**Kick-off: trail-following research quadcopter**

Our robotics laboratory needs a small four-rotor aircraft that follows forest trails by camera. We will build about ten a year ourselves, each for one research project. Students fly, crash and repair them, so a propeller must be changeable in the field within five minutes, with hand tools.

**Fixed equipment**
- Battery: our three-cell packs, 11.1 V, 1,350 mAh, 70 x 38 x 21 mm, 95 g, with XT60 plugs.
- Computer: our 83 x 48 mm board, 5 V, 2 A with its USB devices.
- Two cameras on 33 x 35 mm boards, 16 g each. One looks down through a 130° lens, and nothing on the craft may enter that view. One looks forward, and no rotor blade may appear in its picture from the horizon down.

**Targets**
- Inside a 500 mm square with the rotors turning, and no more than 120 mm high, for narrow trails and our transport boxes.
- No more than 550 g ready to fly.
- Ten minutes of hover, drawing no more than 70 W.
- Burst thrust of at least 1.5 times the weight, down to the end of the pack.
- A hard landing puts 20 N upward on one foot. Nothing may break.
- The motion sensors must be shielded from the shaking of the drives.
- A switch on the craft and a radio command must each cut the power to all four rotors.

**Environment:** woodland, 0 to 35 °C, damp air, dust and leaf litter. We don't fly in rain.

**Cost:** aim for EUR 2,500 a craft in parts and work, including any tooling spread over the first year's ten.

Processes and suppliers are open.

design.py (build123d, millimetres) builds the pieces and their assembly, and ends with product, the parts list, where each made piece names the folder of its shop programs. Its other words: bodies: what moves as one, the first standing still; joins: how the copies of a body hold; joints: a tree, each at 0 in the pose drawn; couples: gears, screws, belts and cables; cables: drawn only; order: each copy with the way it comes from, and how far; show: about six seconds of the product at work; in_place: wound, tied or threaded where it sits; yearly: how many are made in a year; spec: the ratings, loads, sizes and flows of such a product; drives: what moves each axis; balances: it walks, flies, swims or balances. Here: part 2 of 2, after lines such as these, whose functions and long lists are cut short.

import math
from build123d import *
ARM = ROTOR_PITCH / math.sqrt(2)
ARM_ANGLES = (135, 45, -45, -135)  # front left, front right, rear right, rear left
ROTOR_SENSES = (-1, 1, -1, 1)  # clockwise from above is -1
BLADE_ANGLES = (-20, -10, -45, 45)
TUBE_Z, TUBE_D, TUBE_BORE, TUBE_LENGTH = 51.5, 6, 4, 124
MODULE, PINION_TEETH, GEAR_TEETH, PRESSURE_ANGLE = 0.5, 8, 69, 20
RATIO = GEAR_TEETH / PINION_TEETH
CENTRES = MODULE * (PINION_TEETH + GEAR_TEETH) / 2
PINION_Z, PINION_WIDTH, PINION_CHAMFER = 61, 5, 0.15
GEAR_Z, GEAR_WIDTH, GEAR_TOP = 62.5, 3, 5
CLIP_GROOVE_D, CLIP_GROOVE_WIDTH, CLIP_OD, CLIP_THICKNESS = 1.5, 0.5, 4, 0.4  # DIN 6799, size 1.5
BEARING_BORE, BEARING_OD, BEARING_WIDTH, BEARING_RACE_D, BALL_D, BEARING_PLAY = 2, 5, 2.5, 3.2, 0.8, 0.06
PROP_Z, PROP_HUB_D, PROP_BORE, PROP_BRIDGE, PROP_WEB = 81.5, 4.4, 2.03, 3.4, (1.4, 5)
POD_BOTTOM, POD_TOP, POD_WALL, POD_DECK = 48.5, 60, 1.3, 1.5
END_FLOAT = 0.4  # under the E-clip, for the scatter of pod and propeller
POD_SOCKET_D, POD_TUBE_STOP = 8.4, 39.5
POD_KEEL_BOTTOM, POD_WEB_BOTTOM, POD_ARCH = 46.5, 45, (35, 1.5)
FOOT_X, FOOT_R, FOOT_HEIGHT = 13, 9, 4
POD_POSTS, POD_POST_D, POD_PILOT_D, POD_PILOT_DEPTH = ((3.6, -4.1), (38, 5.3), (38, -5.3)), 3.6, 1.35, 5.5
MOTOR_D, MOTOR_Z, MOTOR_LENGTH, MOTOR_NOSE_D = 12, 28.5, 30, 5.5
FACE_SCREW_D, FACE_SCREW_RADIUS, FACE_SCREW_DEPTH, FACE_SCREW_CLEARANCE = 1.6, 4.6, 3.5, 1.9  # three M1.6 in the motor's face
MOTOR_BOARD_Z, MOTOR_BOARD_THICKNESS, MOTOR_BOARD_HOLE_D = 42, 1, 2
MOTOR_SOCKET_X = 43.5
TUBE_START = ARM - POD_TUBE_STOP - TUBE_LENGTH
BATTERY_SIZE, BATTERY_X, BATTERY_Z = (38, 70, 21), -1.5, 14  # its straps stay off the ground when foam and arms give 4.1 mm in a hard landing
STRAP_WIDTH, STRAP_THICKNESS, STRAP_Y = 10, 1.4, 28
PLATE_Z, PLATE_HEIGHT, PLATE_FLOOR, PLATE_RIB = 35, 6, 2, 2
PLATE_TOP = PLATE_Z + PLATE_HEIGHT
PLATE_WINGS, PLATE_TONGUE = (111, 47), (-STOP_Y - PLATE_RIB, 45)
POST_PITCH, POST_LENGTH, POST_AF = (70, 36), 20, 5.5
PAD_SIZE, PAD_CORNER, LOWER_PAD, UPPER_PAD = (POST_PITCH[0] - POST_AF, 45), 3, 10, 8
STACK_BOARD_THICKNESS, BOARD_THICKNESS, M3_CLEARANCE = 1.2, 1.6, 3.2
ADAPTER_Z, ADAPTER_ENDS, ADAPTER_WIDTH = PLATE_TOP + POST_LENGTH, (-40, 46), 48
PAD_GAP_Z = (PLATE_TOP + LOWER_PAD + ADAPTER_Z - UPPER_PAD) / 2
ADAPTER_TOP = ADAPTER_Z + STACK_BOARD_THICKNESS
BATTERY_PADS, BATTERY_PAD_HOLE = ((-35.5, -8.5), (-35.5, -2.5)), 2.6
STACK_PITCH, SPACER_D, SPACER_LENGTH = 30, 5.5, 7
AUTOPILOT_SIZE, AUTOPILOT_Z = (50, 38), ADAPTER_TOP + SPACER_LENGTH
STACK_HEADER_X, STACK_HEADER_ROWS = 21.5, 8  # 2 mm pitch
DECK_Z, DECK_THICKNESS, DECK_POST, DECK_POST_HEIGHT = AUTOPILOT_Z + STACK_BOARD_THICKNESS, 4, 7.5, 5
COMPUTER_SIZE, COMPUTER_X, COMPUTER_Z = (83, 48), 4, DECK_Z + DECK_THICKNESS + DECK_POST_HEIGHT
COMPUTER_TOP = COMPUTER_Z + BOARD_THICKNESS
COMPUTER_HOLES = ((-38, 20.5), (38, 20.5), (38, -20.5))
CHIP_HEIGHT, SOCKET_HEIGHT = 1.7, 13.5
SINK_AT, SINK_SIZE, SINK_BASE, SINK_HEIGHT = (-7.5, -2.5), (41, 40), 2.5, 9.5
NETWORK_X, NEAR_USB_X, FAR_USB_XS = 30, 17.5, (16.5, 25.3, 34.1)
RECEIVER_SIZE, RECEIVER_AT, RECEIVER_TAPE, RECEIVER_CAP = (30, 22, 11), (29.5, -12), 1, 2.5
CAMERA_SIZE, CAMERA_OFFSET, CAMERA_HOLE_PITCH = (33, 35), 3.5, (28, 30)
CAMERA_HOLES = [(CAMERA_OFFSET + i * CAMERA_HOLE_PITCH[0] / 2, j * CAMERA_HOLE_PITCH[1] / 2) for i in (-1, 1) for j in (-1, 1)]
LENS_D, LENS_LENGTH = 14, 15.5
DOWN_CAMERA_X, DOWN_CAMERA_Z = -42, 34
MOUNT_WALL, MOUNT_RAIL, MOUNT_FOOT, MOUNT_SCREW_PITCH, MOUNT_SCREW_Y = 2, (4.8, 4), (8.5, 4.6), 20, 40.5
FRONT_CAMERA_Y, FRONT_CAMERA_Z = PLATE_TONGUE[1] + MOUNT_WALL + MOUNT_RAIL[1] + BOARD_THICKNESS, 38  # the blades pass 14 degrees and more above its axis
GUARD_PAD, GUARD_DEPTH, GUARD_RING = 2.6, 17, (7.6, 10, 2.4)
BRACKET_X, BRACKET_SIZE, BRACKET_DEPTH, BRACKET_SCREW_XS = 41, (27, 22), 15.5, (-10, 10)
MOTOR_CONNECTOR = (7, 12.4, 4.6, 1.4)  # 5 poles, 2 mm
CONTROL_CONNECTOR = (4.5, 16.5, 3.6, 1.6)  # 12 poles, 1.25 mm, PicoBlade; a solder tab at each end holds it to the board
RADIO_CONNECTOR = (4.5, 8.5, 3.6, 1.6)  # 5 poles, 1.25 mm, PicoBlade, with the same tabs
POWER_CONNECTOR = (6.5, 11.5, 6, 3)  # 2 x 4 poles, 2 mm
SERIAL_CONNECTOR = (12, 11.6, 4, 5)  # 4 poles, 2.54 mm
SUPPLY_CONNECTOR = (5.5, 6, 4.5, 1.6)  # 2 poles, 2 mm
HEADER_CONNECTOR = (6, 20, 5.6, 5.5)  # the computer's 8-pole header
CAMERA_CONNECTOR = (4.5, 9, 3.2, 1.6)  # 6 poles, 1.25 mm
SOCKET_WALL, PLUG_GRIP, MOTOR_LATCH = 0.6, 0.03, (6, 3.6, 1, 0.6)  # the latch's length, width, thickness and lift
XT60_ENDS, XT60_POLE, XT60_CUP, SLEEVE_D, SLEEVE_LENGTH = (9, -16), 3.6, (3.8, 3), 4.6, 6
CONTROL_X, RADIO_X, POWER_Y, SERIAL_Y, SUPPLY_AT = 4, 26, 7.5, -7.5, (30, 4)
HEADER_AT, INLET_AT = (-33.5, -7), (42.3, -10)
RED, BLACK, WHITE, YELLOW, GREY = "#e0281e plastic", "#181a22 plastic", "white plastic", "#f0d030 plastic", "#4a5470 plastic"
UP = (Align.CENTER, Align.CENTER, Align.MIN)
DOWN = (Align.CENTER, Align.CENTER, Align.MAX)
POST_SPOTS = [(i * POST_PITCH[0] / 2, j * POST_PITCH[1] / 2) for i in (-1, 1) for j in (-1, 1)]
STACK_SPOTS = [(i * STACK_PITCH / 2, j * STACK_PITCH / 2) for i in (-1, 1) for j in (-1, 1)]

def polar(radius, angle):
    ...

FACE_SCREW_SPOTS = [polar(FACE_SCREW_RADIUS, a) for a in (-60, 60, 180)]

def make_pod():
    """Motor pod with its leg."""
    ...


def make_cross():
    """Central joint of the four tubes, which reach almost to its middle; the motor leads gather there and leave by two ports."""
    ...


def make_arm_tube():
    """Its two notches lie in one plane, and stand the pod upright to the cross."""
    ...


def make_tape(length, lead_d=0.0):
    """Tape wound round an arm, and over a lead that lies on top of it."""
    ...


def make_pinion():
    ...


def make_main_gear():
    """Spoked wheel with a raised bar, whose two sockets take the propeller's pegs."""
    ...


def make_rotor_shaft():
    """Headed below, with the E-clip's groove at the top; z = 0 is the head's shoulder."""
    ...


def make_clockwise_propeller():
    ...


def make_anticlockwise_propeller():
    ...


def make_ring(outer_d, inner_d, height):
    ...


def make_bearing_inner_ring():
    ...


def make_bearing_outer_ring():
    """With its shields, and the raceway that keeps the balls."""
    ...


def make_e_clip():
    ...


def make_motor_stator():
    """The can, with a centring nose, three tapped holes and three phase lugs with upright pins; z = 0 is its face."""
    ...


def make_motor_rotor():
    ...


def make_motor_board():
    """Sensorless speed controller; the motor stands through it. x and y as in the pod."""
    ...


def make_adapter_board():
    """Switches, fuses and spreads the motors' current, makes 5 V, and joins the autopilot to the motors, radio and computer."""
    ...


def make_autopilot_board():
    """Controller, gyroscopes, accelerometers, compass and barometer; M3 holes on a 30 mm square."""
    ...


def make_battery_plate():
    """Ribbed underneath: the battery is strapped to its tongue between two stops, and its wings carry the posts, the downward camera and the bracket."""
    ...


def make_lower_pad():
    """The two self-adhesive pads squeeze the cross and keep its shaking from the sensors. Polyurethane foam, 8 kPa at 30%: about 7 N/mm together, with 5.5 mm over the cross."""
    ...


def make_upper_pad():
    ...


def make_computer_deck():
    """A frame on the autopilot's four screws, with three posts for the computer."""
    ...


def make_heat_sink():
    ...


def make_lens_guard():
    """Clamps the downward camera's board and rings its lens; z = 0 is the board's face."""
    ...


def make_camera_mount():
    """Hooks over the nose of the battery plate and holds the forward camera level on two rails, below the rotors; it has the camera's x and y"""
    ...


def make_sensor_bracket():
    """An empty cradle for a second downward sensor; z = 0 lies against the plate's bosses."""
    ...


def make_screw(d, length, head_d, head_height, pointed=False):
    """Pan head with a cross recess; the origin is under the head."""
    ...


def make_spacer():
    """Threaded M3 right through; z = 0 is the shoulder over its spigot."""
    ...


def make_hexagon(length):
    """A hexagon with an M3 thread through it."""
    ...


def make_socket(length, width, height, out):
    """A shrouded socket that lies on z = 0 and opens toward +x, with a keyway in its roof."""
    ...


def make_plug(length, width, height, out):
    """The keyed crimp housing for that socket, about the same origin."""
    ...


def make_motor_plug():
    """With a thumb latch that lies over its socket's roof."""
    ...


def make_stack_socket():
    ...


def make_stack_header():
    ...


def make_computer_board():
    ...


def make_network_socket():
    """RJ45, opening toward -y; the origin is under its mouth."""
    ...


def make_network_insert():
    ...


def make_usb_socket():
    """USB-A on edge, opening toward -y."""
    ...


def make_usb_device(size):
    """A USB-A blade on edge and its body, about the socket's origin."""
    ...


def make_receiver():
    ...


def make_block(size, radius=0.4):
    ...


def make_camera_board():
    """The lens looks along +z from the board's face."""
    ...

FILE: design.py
def make_camera_lens():
    with BuildPart() as lens:
        Box(16, 16, 4, align=UP)
        fillet(lens.edges().filter_by(Axis.Z), 2)
        Cylinder(LENS_D / 2 - 0.6, LENS_LENGTH, align=UP)
        with Locations((0, 0, 4), (0, 0, LENS_LENGTH - 3.5)):  # holder and front ring
            Cylinder(LENS_D / 2, 3.5, align=UP)
        with Locations((0, 0, LENS_LENGTH)):
            Cylinder(5, 1.5, align=DOWN, mode=Mode.SUBTRACT)
    return lens.part


def make_camera_glass():
    with BuildPart() as glass:
        with BuildSketch(Plane.XZ):
            with BuildLine():
                Polyline((0, 1.7), (0, 0), (5, 0), (5, 0.5))
                TangentArc((0, 1.7), (5, 0.5), tangent=(1, 0))
            make_face()
        revolve(axis=Axis.Z)
    return glass.part


def make_battery():
    with BuildPart() as battery:
        Box(*BATTERY_SIZE, align=UP)
        fillet(battery.edges(), 2.5)
    return battery.part


def make_battery_strap():
    """Hook-and-loop strap round the battery and the plate's tongue; z = 0 is the battery's underside."""
    height = PLATE_TOP - BATTERY_Z
    with BuildPart() as strap:
        for grow, mode in ((STRAP_THICKNESS, Mode.ADD), (0, Mode.SUBTRACT)):
            with BuildSketch(Plane.XZ) as loop:
                with Locations((0, height / 2)):
                    Rectangle(BATTERY_SIZE[0] + 2 * grow, height + 2 * grow)
                fillet(loop.vertices().group_by(Axis.Y)[0], 2.5 + grow)
                if grow:
                    fillet(loop.vertices().group_by(Axis.Y)[-1], grow)
            extrude(amount=STRAP_WIDTH / 2, both=True, mode=mode)
    return strap.part


def make_xt60(male):
    """One half of an XT60 pair with its solder cups, along x; the two meet at x = 0. As on every XT60, plus is the square side (+y) and minus the bevelled one."""
    outline = ((7.9, 4.05), (-5.2, 4.05), (-7.9, 1.6), (-7.9, -1.6), (-5.2, -4.05), (7.9, -4.05))
    with BuildPart() as half:
        with BuildSketch(Plane.YZ):
            Polygon(*outline, align=None)
        extrude(amount=XT60_ENDS[male])
        with BuildSketch(Plane.YZ.offset(XT60_ENDS[male])):
            with GridLocations(2 * XT60_POLE, 0, 2, 1):
                Circle(XT60_CUP[0] / 2)
        extrude(amount=math.copysign(XT60_CUP[1], XT60_ENDS[male]))
        with BuildSketch(Plane.YZ):
            Polygon(*outline, align=None)
            offset(amount=-0.9 + (0 if male else PLUG_GRIP / 2), kind=Kind.INTERSECTION)
        extrude(amount=-7.5, mode=Mode.SUBTRACT if male else Mode.ADD)
    return half.part


def make_balance_plug():
    """JST XH, four poles at 2.5 mm; the wires enter at x = 0."""
    with BuildPart() as plug:
        Box(7.5, 4, 12.3, align=(Align.MIN, Align.CENTER, Align.CENTER))
        with Locations(*[(5, -2, 2.5 * k - 3.75) for k in range(4)]):
            Box(2.2, 1.2, 1, mode=Mode.SUBTRACT)
        with Locations(*[(7.5, 0, 2.5 * k - 3.75) for k in range(4)]):
            Box(4, 1, 1, mode=Mode.SUBTRACT)
    return plug.part


# ---- Places

ARMS = [Rot(0, 0, a) for a in ARM_ANGLES]
PODS = [arm * Pos(ARM, 0, 0) * Rot(0, 0, 180) for arm in ARMS]
ROTORS = [Pos(*polar(ARM, a)) * Rot(0, 0, turn) for a, turn in zip(ARM_ANGLES, BLADE_ANGLES)]
MOTORS = [pod * Pos(CENTRES, 0, MOTOR_Z + MOTOR_LENGTH) for pod in PODS]
PINIONS = [pod * Pos(CENTRES, 0, PINION_Z) * Rot(0, 0, 180 + 180 / PINION_TEETH - RATIO * (turn - a - 180)) for pod, a, turn in zip(PODS, ARM_ANGLES, BLADE_ANGLES)]
BEARING_ZS = (POD_BOTTOM, POD_TOP - BEARING_WIDTH)
FLIP = Rot(180, 0, 0)
STAND = Rot(0, -90, 0)
MOTOR_SOCKET = Pos(MOTOR_SOCKET_X, 0, MOTOR_BOARD_Z) * FLIP
CONTROL_SOCKET = Pos(CONTROL_X, CONTROL_CONNECTOR[0] - ADAPTER_WIDTH / 2, ADAPTER_TOP) * Rot(0, 0, -90)
RADIO_SOCKET = Pos(RADIO_X, RADIO_CONNECTOR[0] - ADAPTER_WIDTH / 2, ADAPTER_TOP) * Rot(0, 0, -90)
POWER_SOCKET = Pos(ADAPTER_ENDS[1] - POWER_CONNECTOR[0], POWER_Y, ADAPTER_TOP)
SERIAL_SOCKET = Pos(ADAPTER_ENDS[1] - 7, SERIAL_Y, ADAPTER_TOP)
SUPPLY_SOCKET = Pos(SUPPLY_AT[0] + SUPPLY_CONNECTOR[2] / 2, SUPPLY_AT[1], ADAPTER_TOP) * STAND
HEADER_SOCKET = Pos(HEADER_AT[0] + HEADER_CONNECTOR[2] / 2, HEADER_AT[1], COMPUTER_TOP) * STAND
INLET_SOCKET = Pos(INLET_AT[0] - 3.6, INLET_AT[1], COMPUTER_TOP)
NETWORK_SOCKET = Pos(NETWORK_X, -COMPUTER_SIZE[1] / 2 - 1, COMPUTER_TOP)
USB_SOCKETS = [Pos(NEAR_USB_X, -COMPUTER_SIZE[1] / 2, COMPUTER_TOP), *[Pos(x, COMPUTER_SIZE[1] / 2, COMPUTER_TOP) * Rot(0, 0, 180) for x in FAR_USB_XS]]
RECEIVER = Pos(*RECEIVER_AT, COMPUTER_TOP + SOCKET_HEIGHT + RECEIVER_TAPE)
SERVO_PLUG = RECEIVER * Pos(RECEIVER_SIZE[0] / 2 - 1, -4, RECEIVER_SIZE[2] / 2 - 4.9)
CAMERAS = [Pos(DOWN_CAMERA_X, 0, DOWN_CAMERA_Z) * FLIP, Plane((BATTERY_X, FRONT_CAMERA_Y, FRONT_CAMERA_Z), x_dir=(0, 0, -1), z_dir=(0, 1, 0)).location]
CAMERA_SOCKET = Pos(-2, CAMERA_CONNECTOR[0] - CAMERA_SIZE[1] / 2, -BOARD_THICKNESS) * Rot(0, 0, -90) * FLIP
XT60 = Pos(-40, -41.5, 38) * Rot(0, 0, -20) * Rot(0, 20, 0)
SLEEVES = [XT60 * Pos(end, side * XT60_POLE, 0) * Rot(0, math.copysign(90, end), 0) for end in XT60_ENDS for side in (-1, 1)]
BALANCE_PLUG = Pos(67, -46, 22.5) * Rot(0, 0, -10) * Rot(0, 6, 0)
WHITE_BAND, AERIAL_TAPES, AERIAL_D = (86, 23), ((58, 9), (106, 14)), 1  # middle along the arm, and length


def point(place, x=0.0, y=0.0, z=0.0):
    return tuple(round(v, 3) for v in (place * Pos(x, y, z)).position)


def way(place, x=0.0, y=0.0, z=0.0):
    return [round(b - a, 3) for a, b in zip(point(place), point(place, x, y, z))]


def mouth(place, connector, across=0.0, out=0.0, rise=0.0):
    """A point on or in front of a plug's wire face."""
    return point(place, connector[0] + connector[3] + out, across, connector[2] / 2 + rise)


def lead(d, finish, *corners):
    """A cable along straight runs whose corners are rounded as widely as the runs allow."""
    spots = [Vector(c) for c in corners]
    runs = [b - a for a, b in zip(spots, spots[1:])]
    turns = [0, *[math.tan(math.radians(a.get_angle(b)) / 2) for a, b in zip(runs, runs[1:])], 0]
    through = [(spots[0], runs[0])]
    for k in range(1, len(runs)):
        before, after = runs[k - 1].normalized(), runs[k].normalized()
        if turns[k] > 1e-3:
            radius = min(runs[k - 1].length / (turns[k - 1] + turns[k]), runs[k].length / (turns[k] + turns[k + 1]), max(12, 5 * d) / turns[k])
            reach = radius * turns[k]
            through += [(spots[k] - before * reach, before), (spots[k] + (after - before).normalized() * radius * (math.hypot(1, turns[k]) - 1), before + after), (spots[k] + after * reach, after)]
    through.append((spots[-1], runs[-1]))
    apart = [here for here, there in zip(through, through[1:]) if (there[0] - here[0]).length > 0.4] + through[-1:]
    return {"d": d, "finish": finish, "through": [["frame", [round(v, 2) for v in p], [round(v, 3) for v in t.normalized()]] for p, t in apart]}


def motor_lead(k, across, finish, *onward):
    """From motor board k round the end of the pod, through the tube and into the cross."""
    plug_z, under = MOTOR_BOARD_Z - MOTOR_CONNECTOR[2] / 2 - 0.6, POD_KEEL_BOTTOM - 1.2
    plug_x = MOTOR_SOCKET_X + MOTOR_CONNECTOR[0] + MOTOR_CONNECTOR[3]
    in_pod = ((plug_x, 3 * across, plug_z), (plug_x + 4, 3 * across, plug_z), (plug_x + 4, 2 * across, under), (POD_TUBE_STOP - 4.6, across, under), (POD_TUBE_STOP - 4.6, across, TUBE_Z))
    return lead(1, finish, *[point(PODS[k], *p) for p in in_pod], *onward)


def in_cross(k, across, radius):
    return point(ARMS[k], radius, -across, TUBE_Z)


def power_lead(k, pole):
    """Plus (pole 1) or ground (pole -1) of motor k, out by the right port and up to the adapter."""
    slot = (0.5, 1.5, -1.5, -0.5)[k]
    y, end = 2.4 * slot + 0.6 * pole, mouth(POWER_SOCKET, POWER_CONNECTOR, 2 * slot, 0, pole)
    across, side = 1.1 * pole, math.copysign(1, slot)
    if k in (0, 3):
        turn = [in_cross(k, across, 3), (0, y, TUBE_Z), (8, y, TUBE_Z)]
    else:  # the right arms' leads swing wide of the port's corner, over the left arms'
        swing = y - 2.2 * side
        turn = [in_cross(k, across, side * (swing * math.sqrt(2) + across)), (12, swing, TUBE_Z + 1)]
    return motor_lead(k, across, RED if pole > 0 else BLACK, *turn, (22, y, PAD_GAP_Z), (34, y, PAD_GAP_Z), (end[0] + 6.5 + pole, end[1], PAD_GAP_Z), (end[0] + 6.5 + pole, *end[1:]), end)


def control_lead(k):
    """Signal ground, data and select of motor k in one thin lead, out by the rear port and up to the adapter."""
    slot = (-0.5, 0.5, 1.5, -1.5)[k]
    x, end = 2.4 * slot, mouth(CONTROL_SOCKET, CONTROL_CONNECTOR, 3.75 * slot)
    return motor_lead(k, 0, ("#f09030 plastic", "#b9a0e0 plastic", "#bfe0f0 plastic", WHITE)[k], in_cross(k, 0, abs(x) * math.sqrt(2)), (x, -12.2, PAD_GAP_Z), (x, -25, PAD_GAP_Z), (x - 5, -34, PAD_GAP_Z - 1), (end[0] - 7, -35, end[2] - 1), (end[0], -29.5, end[2]), end)


if __name__ == "__main__":
    pod, tube, pinion, gear, shaft, clip = make_pod(), make_arm_tube(), make_pinion(), make_main_gear(), make_rotor_shaft(), make_e_clip()
    clockwise, anticlockwise = make_clockwise_propeller(), make_anticlockwise_propeller()
    stator, rotor, motor_board = make_motor_stator(), make_motor_rotor(), make_motor_board()
    outer_ring, inner_ring = make_bearing_outer_ring(), make_bearing_inner_ring()
    motor_socket, motor_plug = make_socket(*MOTOR_CONNECTOR), make_motor_plug()
    post, spacer, sleeve = make_hexagon(POST_LENGTH), make_spacer(), make_ring(SLEEVE_D, XT60_CUP[0], SLEEVE_LENGTH)
    face_screw, motor_screw, computer_screw = make_screw(FACE_SCREW_D, 4, 3.2, 1.3), make_screw(1.7, 5, 3.2, 1.41, True), make_screw(2.9, 9.5, 5.5, 2.41, True)
    short_screw, long_screw = make_screw(2.2, 6.5, 4.2, 1.83, True), make_screw(2.2, 9.5, 4.2, 1.83, True)
    m3_screw = make_screw(3, 10, 5.6, 2.4)
    camera_board, camera_lens, camera_glass = make_camera_board(), make_camera_lens(), make_camera_glass()
    camera_socket, camera_plug = make_socket(*CAMERA_CONNECTOR), make_plug(*CAMERA_CONNECTOR)
    usb_socket, usb_plug, strap = make_usb_socket(), make_usb_device((7.5, 14, 15)), make_battery_strap()
    aerial_tapes = [make_tape(length, AERIAL_D) for _, length in AERIAL_TAPES]
    assembly = Compound(children=[
        Pos(0, 0, TUBE_Z) * make_cross(),  # Cross-1
        *[arm * Pos(TUBE_START, 0, TUBE_Z) * tube for arm in ARMS],  # Arm tube
        *[place * pod for place in PODS],  # Pod
        *[place * Pos(0, 0, z) * outer_ring for place in PODS for z in BEARING_ZS],  # Bearing outer ring
        *[place * Pos(0, 0, z) * inner_ring for place in PODS for z in BEARING_ZS],  # Bearing inner ring
        *[place * stator for place in MOTORS],  # Motor stator
        *[place * Pos(0, 0, MOTOR_Z + MOTOR_LENGTH - PINION_Z) * rotor for place in PINIONS],  # Motor rotor
        *[place * Pos(x, y, POD_DECK) * face_screw for place in MOTORS for x, y in FACE_SCREW_SPOTS],  # Face screw
        *[place * pinion for place in PINIONS],  # Pinion
        *[place * Pos(0, 0, MOTOR_BOARD_Z) * motor_board for place in PODS],  # Motor board
        *[place * Pos(x, y, MOTOR_BOARD_Z) * FLIP * motor_screw for place in PODS for x, y in POD_POSTS],  # Motor screw
        *[place * MOTOR_SOCKET * motor_socket for place in PODS],  # Motor socket
        *[place * MOTOR_SOCKET * motor_plug for place in PODS],  # Motor plug
        *[place * Pos(0, 0, POD_BOTTOM) * shaft for place in ROTORS],  # Rotor shaft
        *[place * Pos(0, 0, GEAR_Z) * gear for place in ROTORS],  # Main gear
        *[place * Pos(0, 0, PROP_Z) * clockwise for place in ROTORS[0::2]],  # Clockwise propeller
        *[place * Pos(0, 0, PROP_Z) * anticlockwise for place in ROTORS[1::2]],  # Anticlockwise propeller
        *[place * Pos(0, 0, PROP_Z + END_FLOAT + (CLIP_GROOVE_WIDTH - CLIP_THICKNESS) / 2) * clip for place in ROTORS],  # E-clip
        ARMS[2] * Pos(WHITE_BAND[0], 0, TUBE_Z) * make_tape(WHITE_BAND[1]),  # White tape-1
        ARMS[3] * Pos(AERIAL_TAPES[0][0], 0, TUBE_Z) * aerial_tapes[0],  # Inner aerial tape-1
        ARMS[3] * Pos(AERIAL_TAPES[1][0], 0, TUBE_Z) * aerial_tapes[1],  # Outer aerial tape-1
        Pos(0, 0, PLATE_Z) * make_battery_plate(),  # Battery plate-1
        Pos(0, 0, PLATE_TOP) * make_lower_pad(),  # Lower pad-1
        Pos(0, 0, ADAPTER_Z - UPPER_PAD) * make_upper_pad(),  # Upper pad-1
        *[Pos(x, y, PLATE_TOP) * post for x, y in POST_SPOTS],  # Post
        *[Pos(x, y, ADAPTER_TOP) * m3_screw for x, y in POST_SPOTS],  # Post screw
        *[Pos(x, y, PLATE_TOP - PLATE_FLOOR) * FLIP * m3_screw for x, y in POST_SPOTS],  # Post screw
        Pos(0, 0, ADAPTER_Z) * make_adapter_board(),  # Adapter board-1
        CONTROL_SOCKET * make_socket(*CONTROL_CONNECTOR),  # Control socket-1
        CONTROL_SOCKET * make_plug(*CONTROL_CONNECTOR),  # Control plug-1
        RADIO_SOCKET * make_socket(*RADIO_CONNECTOR),  # Radio socket-1
        RADIO_SOCKET * make_plug(*RADIO_CONNECTOR),  # Radio plug-1
        POWER_SOCKET * make_socket(*POWER_CONNECTOR),  # Power socket-1
        POWER_SOCKET * make_plug(*POWER_CONNECTOR),  # Power plug-1
        SERIAL_SOCKET * make_socket(*SERIAL_CONNECTOR),  # Serial socket-1
        SERIAL_SOCKET * make_plug(*SERIAL_CONNECTOR),  # Serial plug-1
        SUPPLY_SOCKET * make_socket(*SUPPLY_CONNECTOR),  # Supply socket-1
        *[place * make_plug(*SUPPLY_CONNECTOR) for place in (SUPPLY_SOCKET, INLET_SOCKET)],  # Supply plug
        Pos(STACK_HEADER_X, 0, ADAPTER_TOP) * make_stack_socket(),  # Stack socket-1
        Pos(STACK_HEADER_X, 0, AUTOPILOT_Z) * make_stack_header(),  # Stack header-1
        *[Pos(x, y, ADAPTER_TOP) * spacer for x, y in STACK_SPOTS],  # Spacer
        Pos(0, 0, AUTOPILOT_Z) * make_autopilot_board(),  # Autopilot board-1
        Pos(0, 0, DECK_Z) * make_computer_deck(),  # Computer deck-1
        *[Pos(x, y, DECK_Z + DECK_THICKNESS) * m3_screw for x, y in STACK_SPOTS],  # Stack screw
        Pos(COMPUTER_X, 0, COMPUTER_Z) * make_computer_board(),  # Computer board-1
        NETWORK_SOCKET * make_network_socket(),  # Network socket-1
        NETWORK_SOCKET * make_network_insert(),  # Network insert-1
        *[place * usb_socket for place in USB_SOCKETS],  # USB socket
        HEADER_SOCKET * make_socket(*HEADER_CONNECTOR),  # Computer header-1
        HEADER_SOCKET * make_plug(*HEADER_CONNECTOR),  # Header plug-1
        INLET_SOCKET * make_socket(*SUPPLY_CONNECTOR),  # Computer inlet-1
        *[Pos(COMPUTER_X + x, y, COMPUTER_TOP) * computer_screw for x, y in COMPUTER_HOLES],  # Computer screw
        Pos(*SINK_AT, COMPUTER_TOP + CHIP_HEIGHT) * make_heat_sink(),  # Heat sink-1
        USB_SOCKETS[1] * make_usb_device((8, 30, 15.5)),  # Wireless stick-1
        *[place * usb_plug for place in USB_SOCKETS[2:]],  # USB plug
        Pos(NETWORK_X - 3.5, -16, COMPUTER_TOP + SOCKET_HEIGHT) * make_block((22, 12, RECEIVER_TAPE)),  # Receiver tape-1
        RECEIVER * make_receiver(),  # Receiver-1
        SERVO_PLUG * make_block((12, 2.6 + PLUG_GRIP, 7.8)),  # Servo plug-1
        *[place * camera_board for place in CAMERAS],  # Camera board
        *[place * camera_lens for place in CAMERAS],  # Camera lens
        *[place * Pos(0, 0, LENS_LENGTH - 1.5) * camera_glass for place in CAMERAS],  # Camera glass
        *[place * CAMERA_SOCKET * camera_socket for place in CAMERAS],  # Camera socket
        *[place * CAMERA_SOCKET * camera_plug for place in CAMERAS],  # Camera plug
        Pos(DOWN_CAMERA_X, 0, DOWN_CAMERA_Z) * make_lens_guard(),  # Lens guard-1
        CAMERAS[1] * Pos(0, 0, PLATE_TONGUE[1] - FRONT_CAMERA_Y) * make_camera_mount(),  # Camera mount-1
        Pos(BRACKET_X, 0, PLATE_Z) * make_sensor_bracket(),  # Sensor bracket-1
        *[CAMERAS[0] * Pos(x, y, GUARD_PAD) * long_screw for x, y in CAMERA_HOLES],  # Long screw
        *[Pos(BRACKET_X + x, 0, PLATE_Z - 5) * FLIP * long_screw for x in BRACKET_SCREW_XS],  # Long screw
        *[CAMERAS[1] * Pos(x, y, 0) * short_screw for x, y in CAMERA_HOLES],  # Short screw
        *[Pos(BATTERY_X + i * MOUNT_SCREW_PITCH / 2, MOUNT_SCREW_Y, PLATE_TOP - PLATE_FLOOR) * FLIP * short_screw for i in (-1, 1)],  # Short screw
        Pos(BATTERY_X, 0, BATTERY_Z) * make_battery(),  # Battery-1
        *[Pos(BATTERY_X, y, BATTERY_Z) * strap for y in (-STRAP_Y - 0.4, STRAP_Y + 0.6)],  # Battery strap
        XT60 * make_xt60(True),  # Battery inlet plug-1
        XT60 * make_xt60(False),  # Battery plug-1
        *[place * sleeve for place in SLEEVES],  # Shrink sleeve
        BALANCE_PLUG * make_balance_plug(),  # Balance plug-1
    ])

FOUR = (1, 2, 3, 4)
PROPELLERS = ("Clockwise propeller-1", "Anticlockwise propeller-1", "Clockwise propeller-2", "Anticlockwise propeller-2")
MOTOR = "brushless inrunner motor 12 x 30, 11.1 V, 14.5 W at 41400 rpm, 4500 rpm/V, 0.7 ohm, shaft 2 with a flat, sensorless"
BEARING = "miniature ball bearing MR52ZZ 2 x 5 x 2.5"
COMPUTER = "single-board computer 83 x 48, four cores 1.7 GHz, 5 V 2 A"
CAMERA = "USB 2.0 board camera 35 x 33, 752 x 480, global shutter, with M12 lens, 5 V 0.2 A"


def copies(name, *numbers):
    return [f"{name}-{n}" for n in numbers]


def made(folder, material, finish):
    return {"folder": folder, "material": material, "finish": finish}


def bought(name, material, finish, grams, **more):
    return {"bought": name, "material": material, "finish": finish, "grams": grams, **more}


def connector(stem, kind, finish, grams, socket=None):
    return {socket or f"{stem} socket": bought(f"board socket, {kind}", "PA6", finish, grams), f"{stem} plug": bought(f"keyed crimp plug, {kind}", "PA6", finish, grams)}


def put(names, source, travel, **more):
    return {"put": [names] if isinstance(names, str) else names, "from": list(source), "travel": travel, **more}


ABOVE, BELOW = (0, 0, 1), (0, 0, -1)


def pod_steps(n):
    """Bearings, then the board between the struts, then the motor with its pinion up through foot and board."""
    place = PODS[n - 1]
    return [
        {"put": [f"Pod-{n}"]},
        put([f"Bearing outer ring-{2 * n - 1}", f"Bearing inner ring-{2 * n - 1}"], BELOW, 8),
        put([f"Bearing outer ring-{2 * n}", f"Bearing inner ring-{2 * n}"], ABOVE, 8),
        {"group": f"controller {n}", "steps": [{"put": [f"Motor board-{n}"]}, put(f"Motor socket-{n}", BELOW, 8)]},
        {"put": [f"@controller {n}"], "path": [way(place, -1.5, 0, -3), way(place, -62)]},
        put(copies("Motor screw", 3 * n - 2, 3 * n - 1, 3 * n), BELOW, 8),
        {"group": f"motor {n}", "steps": [{"put": [f"Motor stator-{n}", f"Motor rotor-{n}"]}, put(f"Pinion-{n}", ABOVE, 8)]},
        put(f"@motor {n}", BELOW, 70),
        put(copies("Face screw", 3 * n - 2, 3 * n - 1, 3 * n), ABOVE, 8),
    ]


def arm_steps(n):
    outward = way(ARMS[n - 1], 1)
    return [put(f"Arm tube-{n}", outward, 32), {"group": f"pod {n}", "steps": pod_steps(n)}, put(f"@pod {n}", outward, 16), put(f"Motor plug-{n}", [-v for v in outward], 9)]


def camera_steps(n):
    return [{"put": [f"Camera {part}-{n}" for part in ("board", "lens", "glass", "socket")]}, put(f"Camera plug-{n}", way(CAMERAS[n - 1] * CAMERA_SOCKET, 1), 6)]


def serial_lead(k, finish):
    start, end = mouth(HEADER_SOCKET, HEADER_CONNECTOR, 2.4 * k + 3.6), mouth(SERIAL_SOCKET, SERIAL_CONNECTOR, 2.54 * k - 3.81)
    return lead(1.2, finish, start, (start[0], start[1], 96.8), (-14, 1 + k, 98.5 - 1.2 * k), (12, 1 + 1.3 * k, 101.5 - 1.7 * k), (40, 1 + 1.3 * k, 98 - k), (64 + 1.6 * k, -2 + k, 86), (66 + 1.6 * k, end[1], end[2]), end)


def radio_lead(k, finish):
    start, end, step = point(SERVO_PLUG, 6, 0, 3.9 + 2.5 * k), mouth(RADIO_SOCKET, RADIO_CONNECTOR, 1.25 * k), 1.2 * k
    return lead(1.2, finish, start, (55 + step, start[1], start[2] - 0.5), (57 + step, -16, 91), (68 + step, -17, 82), (67 + step, -19, 67), (54 + step, -23, 62), (56 + step, -33, 44 - step), (36, -45 - step, 40 - step), (end[0] + 0.5, -42 - step, 52), (end[0], -33 - step, end[2]), end)


def supply_lead(k, finish):
    start, end = mouth(SUPPLY_SOCKET, SUPPLY_CONNECTOR, k), mouth(INLET_SOCKET, SUPPLY_CONNECTOR, k)
    return lead(1.3, finish, start, (start[0], start[1], 76.5), (20 + k, -8, 76.5), (26, -21 + k, 76.5), (38, end[1] - 3, 76), (end[0] + 6.5, end[1], 75), (end[0] + 6.5, *end[1:]), end)


def on_rear_left_arm(radius, rise=0.0):
    return point(ARMS[3], radius, 0, TUBE_Z + TUBE_D / 2 + AERIAL_D / 2 + 0.1 + rise)


# Rails and leads
# 11.1 V, 3S 1350 mAh pack, 6 A in hover, 12 A at most: battery -> XT60 pair -> 15 A fuse on the adapter board -> step-down converter and motor switch.
#   The pack has no protection board: the autopilot reads its voltage and sounds the buzzer at 10.2 V, and it is charged off the craft by its balance plug.
#   Motor switch: two 60 A transistors in series on the adapter, each with its own gate drive, and on only while the stop switch at the board's left edge is closed and the autopilot holds its arming line high.
#   A lamp across each, beside the stop switch, glows only while that transistor is open; a bleed resistor on the motor side carries the lamps' current.
#   The stop switch cuts all four drives by wire; so do the radio's kill command, a reset by the autopilot's watchdog and a loss of 5 V, as each lets that line fall.
#   Motors 1 to 4, 1.2 A in hover, 1.7 A rated, 2.5 A peak: motor switch -> a 3 A fuse each -> power plug -> twisted red and black AWG 26 lead through each tube
#   -> motor plug -> bridge of six transistors (5 A and more) on the motor board -> motor pins. A shunt limits each bridge to 2.5 A pulse by pulse, and nothing latches.
#   Each motor board makes its own 3.3 V; its serial data, select and signal ground: control plug -> one three-core lead through each tube.
#   They have no brake and no encoder: each board senses its motor's idle phase, and starts it again after a stall.
# 5 V, 3 A, from the adapter's step-down converter, behind a 3 A fuse:
#   computer, 2 A with its USB devices: supply plug -> red and black lead -> inlet; both cameras, 0.2 A each, and the wireless stick: its USB sockets;
#   autopilot with gyroscopes, accelerometers, compass and barometer, 0.2 A: stack header, then its own 3.3 V regulator;
#   receiver, 0.05 A, with its pulse train: radio plug -> servo lead.
# Computer to autopilot: header plug -> four-wire serial lead -> serial plug on the adapter -> stack header.
CABLES = [
    *[power_lead(k, pole) for k in range(4) for pole in (1, -1)],
    *[control_lead(k) for k in range(4)],
    lead(3, BLACK, (11, -35, 31), (15, -41, 31), (26, -51, 26), (10, -61, 20), (-12, -57, 23), point(XT60, 27, -XT60_POLE), point(SLEEVES[0], z=XT60_CUP[1])),
    lead(3, RED, (12, -35, 26), (17, -40, 26), (22.5, -55, 26), (0, -54, 25), point(XT60, 27, XT60_POLE), point(SLEEVES[1], z=XT60_CUP[1])),
    lead(2.6, RED, point(SLEEVES[3], z=XT60_CUP[1]), point(XT60, -30, XT60_POLE), (-58, -13, 45), (-37, BATTERY_PADS[0][1], 46), (*BATTERY_PADS[0], 57), (*BATTERY_PADS[0], ADAPTER_Z + 0.5)),
    lead(2.6, BLACK, point(SLEEVES[2], z=XT60_CUP[1]), point(XT60, -33, -XT60_POLE), (-64, -9, 45), (-37, BATTERY_PADS[1][1], 46), (*BATTERY_PADS[1], 57), (*BATTERY_PADS[1], ADAPTER_Z + 0.5)),
    *[lead(1.3, finish, (14, -35, 21 + 1.4 * k), (17, -40, 21.5 + 1.4 * k), (30, -41 + 0.5 * k, 23 + 1.3 * k), (52, -44 + k, 25 + 0.9 * k), point(BALANCE_PLUG, -5, 0, 2.5 * k - 3.75), point(BALANCE_PLUG, 0, 0, 2.5 * k - 3.75)) for k, finish in enumerate((RED, RED, GREY, BLACK))],
    *[serial_lead(k, finish) for k, finish in enumerate((WHITE, "#20a080 plastic", "#d02060 plastic", BLACK))],
    *[radio_lead(k, finish) for k, finish in ((-1, YELLOW), (0, RED), (1, "#402018 plastic"))],
    *[supply_lead(k, finish) for k, finish in ((-1, RED), (1, BLACK))],
    lead(AERIAL_D, "#d0d4e8 plastic", point(RECEIVER, -RECEIVER_SIZE[0] / 2, 0, 8), (-4, -15, 104.5), (-26, -22, 111), (-40, -28, 105), (-39, -29, 82), (-33, -31, 65), on_rear_left_arm(46), on_rear_left_arm(AERIAL_TAPES[1][0] + 9)),
    lead(2.6, BLACK, point(USB_SOCKETS[2], 0, -12, -0.7), (FAR_USB_XS[1], 36, 76), (20, 29, 62), (8, 28, 45.5), (-26, 29, 45), (-30, 50, 40), mouth(CAMERAS[0] * CAMERA_SOCKET, CAMERA_CONNECTOR, 0, 31), mouth(CAMERAS[0] * CAMERA_SOCKET, CAMERA_CONNECTOR)),
    lead(2.6, BLACK, point(USB_SOCKETS[3], 0, -12, -0.7), (FAR_USB_XS[2], 36, 70), (30, 49, 58), mouth(CAMERAS[1] * CAMERA_SOCKET, CAMERA_CONNECTOR, 0, 12), mouth(CAMERAS[1] * CAMERA_SOCKET, CAMERA_CONNECTOR)),
]

product = {
    "name": "Trail-following research quadcopter",
    "yearly": 10,  # a laboratory's own craft
    "pieces": {
        "Cross": made("cross", "PA12", "#24262e plastic"),
        "Pod": made("pod", "PA12", "#24262e plastic"),
        "Main gear": made("main_gear", "PA6", "#24262e plastic"),
        "Pinion": made("pinion", "alloy steel 42CrMo4", "steel"),
        "Rotor shaft": made("rotor_shaft", "stainless steel 420", "stainless steel"),
        "Motor board": made("motor_board", "FR4", "black plastic"),
        "Adapter board": made("adapter_board", "FR4", "black plastic"),
        "Autopilot board": made("autopilot_board", "FR4", "black plastic"),
        "Battery plate": made("battery_plate", "PETG", "white plastic"),
        "Computer deck": made("computer_deck", "PETG", "white plastic"),
        "Camera mount": made("camera_mount", "PETG", "#24262e plastic"),
        "Sensor bracket": made("sensor_bracket", "PETG", "#dde6d0 plastic"),
        "Lens guard": made("lens_guard", "PETG", "#d4dc3c plastic"),
        "Lower pad": made("lower_pad", "foam", "#c4bca8 plastic"),
        "Upper pad": made("upper_pad", "foam", "#c4bca8 plastic"),
        "Heat sink": made("heat_sink", "aluminium 6061-T6", "aluminium"),
        "Clockwise propeller": bought("propeller 200 mm, clockwise, moulded and balanced, spare part of the donor quadcopter", "PA6", "#24262e plastic", 5.3),

        "Anticlockwise propeller": bought("propeller 200 mm, anticlockwise, moulded and balanced, spare part of the donor quadcopter", "PA6", "#24262e plastic", 5.3),
        "Arm tube": bought("carbon fibre tube, roll-wrapped, 6 x 4, cut to 124 with both ends notched and deburred", "carbon fibre", "#2c2e38 plastic", 3),
        "Bearing outer ring": bought(BEARING, "bearing steel 100Cr6", "steel", 0.14),
        "Bearing inner ring": bought(BEARING, "bearing steel 100Cr6", "steel", 0.06),
        "Motor stator": bought(MOTOR, "steel", "#20222a paint", 11.5, threads=[{"male": False, "d": FACE_SCREW_D, "pitch": 0.35, "from": [x, y, 0], "to": [x, y, -FACE_SCREW_DEPTH]} for x, y in FACE_SCREW_SPOTS]),
        "Motor rotor": bought(MOTOR, "steel", "steel", 2.8),
        "E-clip": {"bought": "DIN6799 1.5"},
        "Face screw": {"bought": "ISO7045 M1.6x4"},  # set with removable thread locker
        "Motor screw": {"bought": "TAPPING 1.7x5"},
        "Short screw": {"bought": "TAPPING 2.2x6.5"},
        "Long screw": {"bought": "TAPPING 2.2x9.5"},
        "Computer screw": {"bought": "TAPPING 2.9x9.5"},
        "Post screw": {"bought": "ISO7045 M3x10"},
        "Stack screw": {"bought": "ISO7045 M3x10"},  # set with removable thread locker
        "Post": bought("hexagon standoff M3 x 20, female-female, 5.5 across flats, nylon", "PA6", "white plastic", 0.5, threads=[{"male": False, "d": 3, "pitch": 0.5, "from": [0, 0, z], "to": [0, 0, POST_LENGTH / 2]} for z in (0, POST_LENGTH)]),
        "Spacer": bought("solder-in threaded spacer M3 x 7, outside 5.5, spigot 4.2, black-nickelled brass", "brass C360", "#30323c paint", 1.1, threads=[{"male": False, "d": 3, "pitch": 0.5, "from": [0, 0, SPACER_LENGTH], "to": [0, 0, -STACK_BOARD_THICKNESS]}]),
        **connector("Motor", "5 poles, 2 mm, 3 A", "#30323c plastic", 0.3),
        **connector("Control", "12 poles, 1.25 mm, 1 A", "white plastic", 0.25),
        **connector("Radio", "5 poles, 1.25 mm, 1 A", "white plastic", 0.12),
        **connector("Power", "2 x 4 poles, 2 mm, 3 A a pole", "black plastic", 0.5),
        **connector("Serial", "4 poles, 2.54 mm", "#30323c plastic", 0.5),
        **connector("Supply", "2 poles, 2 mm, 3 A", "white plastic", 0.15),
        "Stack socket": bought("pin socket 2 x 8, 2 mm pitch", "PA6", "black plastic", 0.6),
        "Stack header": bought("pin header 2 x 8, 2 mm pitch", "PA6", "black plastic", 0.5),
        "Computer board": bought(COMPUTER, "FR4", "#2a2420 plastic", 19),
        "Network socket": bought(COMPUTER, "steel", "nickel", 2),
        "Network insert": bought(COMPUTER, "PA6", "black plastic", 1.4),
        "USB socket": bought(COMPUTER, "steel", "nickel", 1.7),
        "Computer header": bought(COMPUTER, "PA6", "white plastic", 0.6),
        "Computer inlet": bought(COMPUTER, "PA6", "white plastic", 0.2),
        "Header plug": bought("keyed crimp plug, 8 poles, 2 mm", "PA6", "white plastic", 0.8),
        "Wireless stick": bought("USB wireless adapter, 5 GHz, 5 V 0.3 A", "ABS", "#e6d24a plastic", 6),
        "USB plug": bought("USB-A plug, angled, moulded on a 2.6 mm cable", "PVC", "black plastic", 3),
        "Receiver": bought("radio-control receiver, 2.4 GHz, pulse-train output, 5 V 0.05 A", "ABS", "#3c4062 plastic", 6),
        "Receiver tape": bought("double-sided foam tape 22 x 12 x 1", "foam", "dark grey plastic", 0.1),
        "Servo plug": bought("servo plug, 3 poles, 2.54 mm", "PA6", "#30323c plastic", 0.4),
        "Camera board": bought(CAMERA, "FR4", "#8c9088 plastic", 7.8),
        "Camera lens": bought(CAMERA, "aluminium", "#181a22 plastic", 7.6),
        "Camera glass": bought(CAMERA, "glass", "clear", 0.22),
        "Camera socket": bought(CAMERA, "PA6", "white plastic", 0.2),
        "Camera plug": bought("keyed crimp plug, 6 poles, 1.25 mm", "PA6", "white plastic", 0.15),
        "Battery": bought("lithium polymer flight pack 3S, 11.1 V, 1350 mAh, 25 C, 70 x 38 x 21", "lithium polymer", "#dfe2f4 plastic", 95),
        "Battery strap": bought("hook-and-loop strap 10 x 160", "fabric", "#14141c plastic", 1, flexible=True),
        "Battery plug": bought("XT60 connector, female, 30 A", "PA6", "#f4c430 plastic", 3.5),
        "Battery inlet plug": bought("XT60 connector, male, 30 A", "PA6", "#f4c430 plastic", 3.5),
        "Shrink sleeve": bought("heat-shrink sleeve with adhesive, 6 long", "PVC", "#24283c plastic", 0.05),
        "Balance plug": bought("balance plug JST XH, 4 poles, 2.5 mm", "PA6", "white plastic", 0.5),
        "White tape": bought("cloth tape, white, 23 wide", "fabric", "white plastic", 0.15),
        "Inner aerial tape": bought("cloth tape, grey, 9 wide", "fabric", "#c0c0c4 plastic", 0.07),
        "Outer aerial tape": bought("cloth tape, grey, 14 wide", "fabric", "#c0c0c4 plastic", 0.1),
    },
    "bodies": {
        "frame": ["Cross-1"],
        **{f"rotor {n}": [f"Rotor shaft-{n}", f"Main gear-{n}", PROPELLERS[n - 1], f"E-clip-{n}", *copies("Bearing inner ring", 2 * n - 1, 2 * n)] for n in FOUR},
        **{f"motor {n}": [f"Motor rotor-{n}", f"Pinion-{n}"] for n in FOUR},
    },
    "joins": [
        *[join for n in FOUR for join in (
            [f"Arm tube-{n}", "Cross-1", "glue"],
            [f"Pod-{n}", f"Arm tube-{n}", "glue"],
            [f"Bearing outer ring-{2 * n - 1}", f"Pod-{n}", "press"],
            [f"Bearing outer ring-{2 * n}", f"Pod-{n}", "press"],
            [f"Motor stator-{n}", f"Motor board-{n}", "solder"],
            [f"Motor socket-{n}", f"Motor board-{n}", "solder"],
            [f"Motor plug-{n}", f"Motor socket-{n}", "press"],
            [f"Pinion-{n}", f"Motor rotor-{n}", "glue"],
            [f"E-clip-{n}", f"Rotor shaft-{n}", "snap"],
            [f"USB socket-{n}", "Computer board-1", "solder"],
            [f"Spacer-{n}", "Adapter board-1", "solder"],
            [f"Shrink sleeve-{n}", "Battery plug-1" if n < 3 else "Battery inlet plug-1", "glue"],
        )],
        *[[f"{stem} socket-1", "Adapter board-1", "solder"] for stem in ("Control", "Radio", "Power", "Serial", "Supply", "Stack")],
        # Plugs are held by their sprung contacts, and pull out by hand
        *[[f"{stem} plug-1", f"{stem} socket-1", "press"] for stem in ("Control", "Radio", "Power", "Serial", "Supply", "Camera")],
        ["Camera plug-2", "Camera socket-2", "press"],
        *[[f"Camera socket-{n}", f"Camera board-{n}", "solder"] for n in (1, 2)],
        *[[f"{part}-1", "Computer board-1", "solder"] for part in ("Network socket", "Computer header", "Computer inlet")],
        ["Supply plug-2", "Computer inlet-1", "press"],
        ["Header plug-1", "Computer header-1", "press"],
        ["Stack header-1", "Autopilot board-1", "solder"],
        ["Lower pad-1", "Battery plate-1", "glue"],
        ["Lower pad-1", "Cross-1", "glue"],
        ["Upper pad-1", "Cross-1", "glue"],
        ["Network insert-1", "Network socket-1", "crimp"],
        *[[f"Camera {a}-{n}", f"Camera {b}-{n}", "glue"] for n in (1, 2) for a, b in (("lens", "board"), ("glass", "lens"))],  # screwed together as sold, and locked with lacquer after focusing
        ["Heat sink-1", "Computer board-1", "glue"],  # thermal adhesive on the processor
        ["Wireless stick-1", "USB socket-2", "press"],
        ["USB plug-1", "USB socket-3", "press"],
        ["USB plug-2", "USB socket-4", "press"],
        ["Receiver tape-1", "Network socket-1", "glue"],
        ["Receiver-1", "Receiver tape-1", "glue"],
        ["Servo plug-1", "Receiver-1", "press"],
        ["Battery plug-1", "Battery inlet plug-1", "press"],
        ["White tape-1", "Arm tube-3", "glue"],
        ["Inner aerial tape-1", "Arm tube-4", "glue"],
        ["Outer aerial tape-1", "Arm tube-4", "glue"],
        *[[f"Battery strap-{n}", held, "tie"] for n in (1, 2) for held in ("Battery plate-1", "Battery-1")],  # drawn tight and closed by its hook-and-loop end
    ],
    "joints": [
        *[{"name": f"rotor {n}", "type": "hinge", "on": "frame", "moves": f"rotor {n}", "at": point(ROTORS[n - 1], z=POD_TOP), "axis": [0, 0, ROTOR_SENSES[n - 1]]} for n in FOUR],
        *[{"name": f"motor {n}", "type": "hinge", "on": "frame", "moves": f"motor {n}", "at": point(MOTORS[n - 1]), "axis": [0, 0, ROTOR_SENSES[n - 1]]} for n in FOUR],
    ],
    "couples": [{"follows": f"motor {n}", "drive": f"rotor {n}", "ratio": -RATIO, "between": [f"Pinion-{n}", f"Main gear-{n}"]} for n in FOUR],
    # Through a stage of 92%. Rated: 3.3 mN m at the motor, its 14.5 W at full speed. Peak, for seconds: 4.9 mN m at the bridge's 2.5 A limit, up to 4400 rpm
    "drives": [{"joint": f"rotor {n}", "by": [f"Motor stator-{n}", f"Motor rotor-{n}"], "rated": 0.026, "peak": 0.039, "speed": 4750 * 6, "brake": False} for n in FOUR],
    "balances": True,
    "cables": CABLES,
    "order": [
        {"put": ["Battery plate-1"]},
        put("Camera mount-1", ABOVE, 15),
        put(copies("Short screw", 5, 6), BELOW, 14),
        put(copies("Post", *FOUR), ABOVE, 10),
        put(copies("Post screw", 5, 6, 7, 8), BELOW, 14),
        put("Lower pad-1", ABOVE, 25),
        # The leads are drawn through pods, tubes and cross before their contacts go into the plugs; the glue cures with the four pods' tops on a flat plate
        {"group": "airframe", "steps": [{"put": ["Cross-1"]}, *[step for n in FOUR for step in arm_steps(n)]]},
        put("@airframe", ABOVE, 80),
        put("Upper pad-1", ABOVE, 15),
        {"group": "adapter", "steps": [
            {"put": ["Adapter board-1"]},
            put([*[f"{stem} socket-1" for stem in ("Control", "Radio", "Power", "Serial", "Supply", "Stack")], *copies("Spacer", *FOUR)], ABOVE, 10),
        ]},
        put("@adapter", ABOVE, 20),
        put(copies("Post screw", *FOUR), ABOVE, 12),
        put("Supply plug-1", ABOVE, 10),
        put(["Control plug-1", "Radio plug-1"], (0, -1, 0), 8),
        put(["Power plug-1", "Serial plug-1"], (1, 0, 0), 14),
        {"group": "autopilot", "steps": [{"put": ["Autopilot board-1"]}, put("Stack header-1", BELOW, 8)]},
        put("@autopilot", ABOVE, 12),
        put("Computer deck-1", ABOVE, 12),
        put(copies("Stack screw", *FOUR), ABOVE, 16),
        {"group": "computer", "steps": [
            {"put": ["Computer board-1", "Network socket-1", "Network insert-1", *copies("USB socket", *FOUR), "Computer header-1", "Computer inlet-1"]},
            put("Heat sink-1", ABOVE, 18),
        ]},
        put("@computer", ABOVE, 20),
        put(copies("Computer screw", 1, 2, 3), ABOVE, 25),
        put("Header plug-1", ABOVE, 10),
        put("Supply plug-2", (1, 0, 0), 8),
        put("Receiver tape-1", ABOVE, 5),
        put("Receiver-1", ABOVE, 5),
        put("Servo plug-1", (1, 0, 0), 10),
        put(["Wireless stick-1", *copies("USB plug", 1, 2)], (0, 1, 0), 14),
        {"group": "downward camera", "steps": camera_steps(1)},
        put("@downward camera", BELOW, 25),
        put("Lens guard-1", BELOW, 20),
        put("Sensor bracket-1", BELOW, 10),
        put(copies("Long screw", *range(1, 7)), BELOW, 24),
        {"group": "forward camera", "steps": camera_steps(2)},
        put("@forward camera", (0, 1, 0), 15),
        put(copies("Short screw", *FOUR), (0, 1, 0), 12),
        {"put": ["White tape-1", "Inner aerial tape-1", "Outer aerial tape-1"], "in_place": "wound"},
        put(copies("Main gear", *FOUR), ABOVE, 10),
        put(copies("Rotor shaft", *FOUR), BELOW, 40),
        put(list(PROPELLERS), ABOVE, 22),
        *[put(f"E-clip-{n}", way(ROTORS[n - 1], -1), 5) for n in FOUR],
        put("Battery-1", BELOW, 25),
        {"put": copies("Battery strap", 1, 2), "in_place": "wound"},
        # These three hang on their leads: the inlet plug comes with the adapter, the other two with the battery
        put(["Battery inlet plug-1", "Balance plug-1"], (0, -1, 0), 20),
        put("Battery plug-1", way(XT60, 1), 9),
        put(copies("Shrink sleeve", 1, 2), way(XT60, 1), 5),
        put(copies("Shrink sleeve", 3, 4), way(XT60, -1), 5),
    ],
    "show": [
        {"light": True, "seconds": 0.5},
        {"move": {f"rotor {n}": 360 for n in FOUR}, "seconds": 1.5},  # spin-up
        {"move": {f"rotor {n}": 1440 for n in FOUR}, "seconds": 2, "steady": True},  # hover
        {"move": {f"rotor {n}": 2160 if n < 3 else 2520 for n in FOUR}, "seconds": 1.5, "steady": True},  # forward along the trail: the rear pair runs faster
        {"move": {f"rotor {n}": (3240, 2880, 3600, 3240)[n - 1] for n in FOUR}, "seconds": 1.5, "steady": True},  # turning left: the clockwise pair runs faster
    ],
    "spec": {
        "grams": 460,
        "volts": 11.1, "watts": 70, "run_hours": 0.17,
        "loads": [
            *[{"on": name, "newtons": 2.3, "way": [0, 0, 1], "at": point(place, z=PROP_Z)} for name, place in zip(PROPELLERS, ROTORS)],  # full thrust, with a fifth to spare
            {"on": "Pod-1", "newtons": 20, "way": [0, 0, 1], "at": point(PODS[0], FOOT_X, FOOT_R - 1)},  # a hard landing on one foot
        ],
    },
}
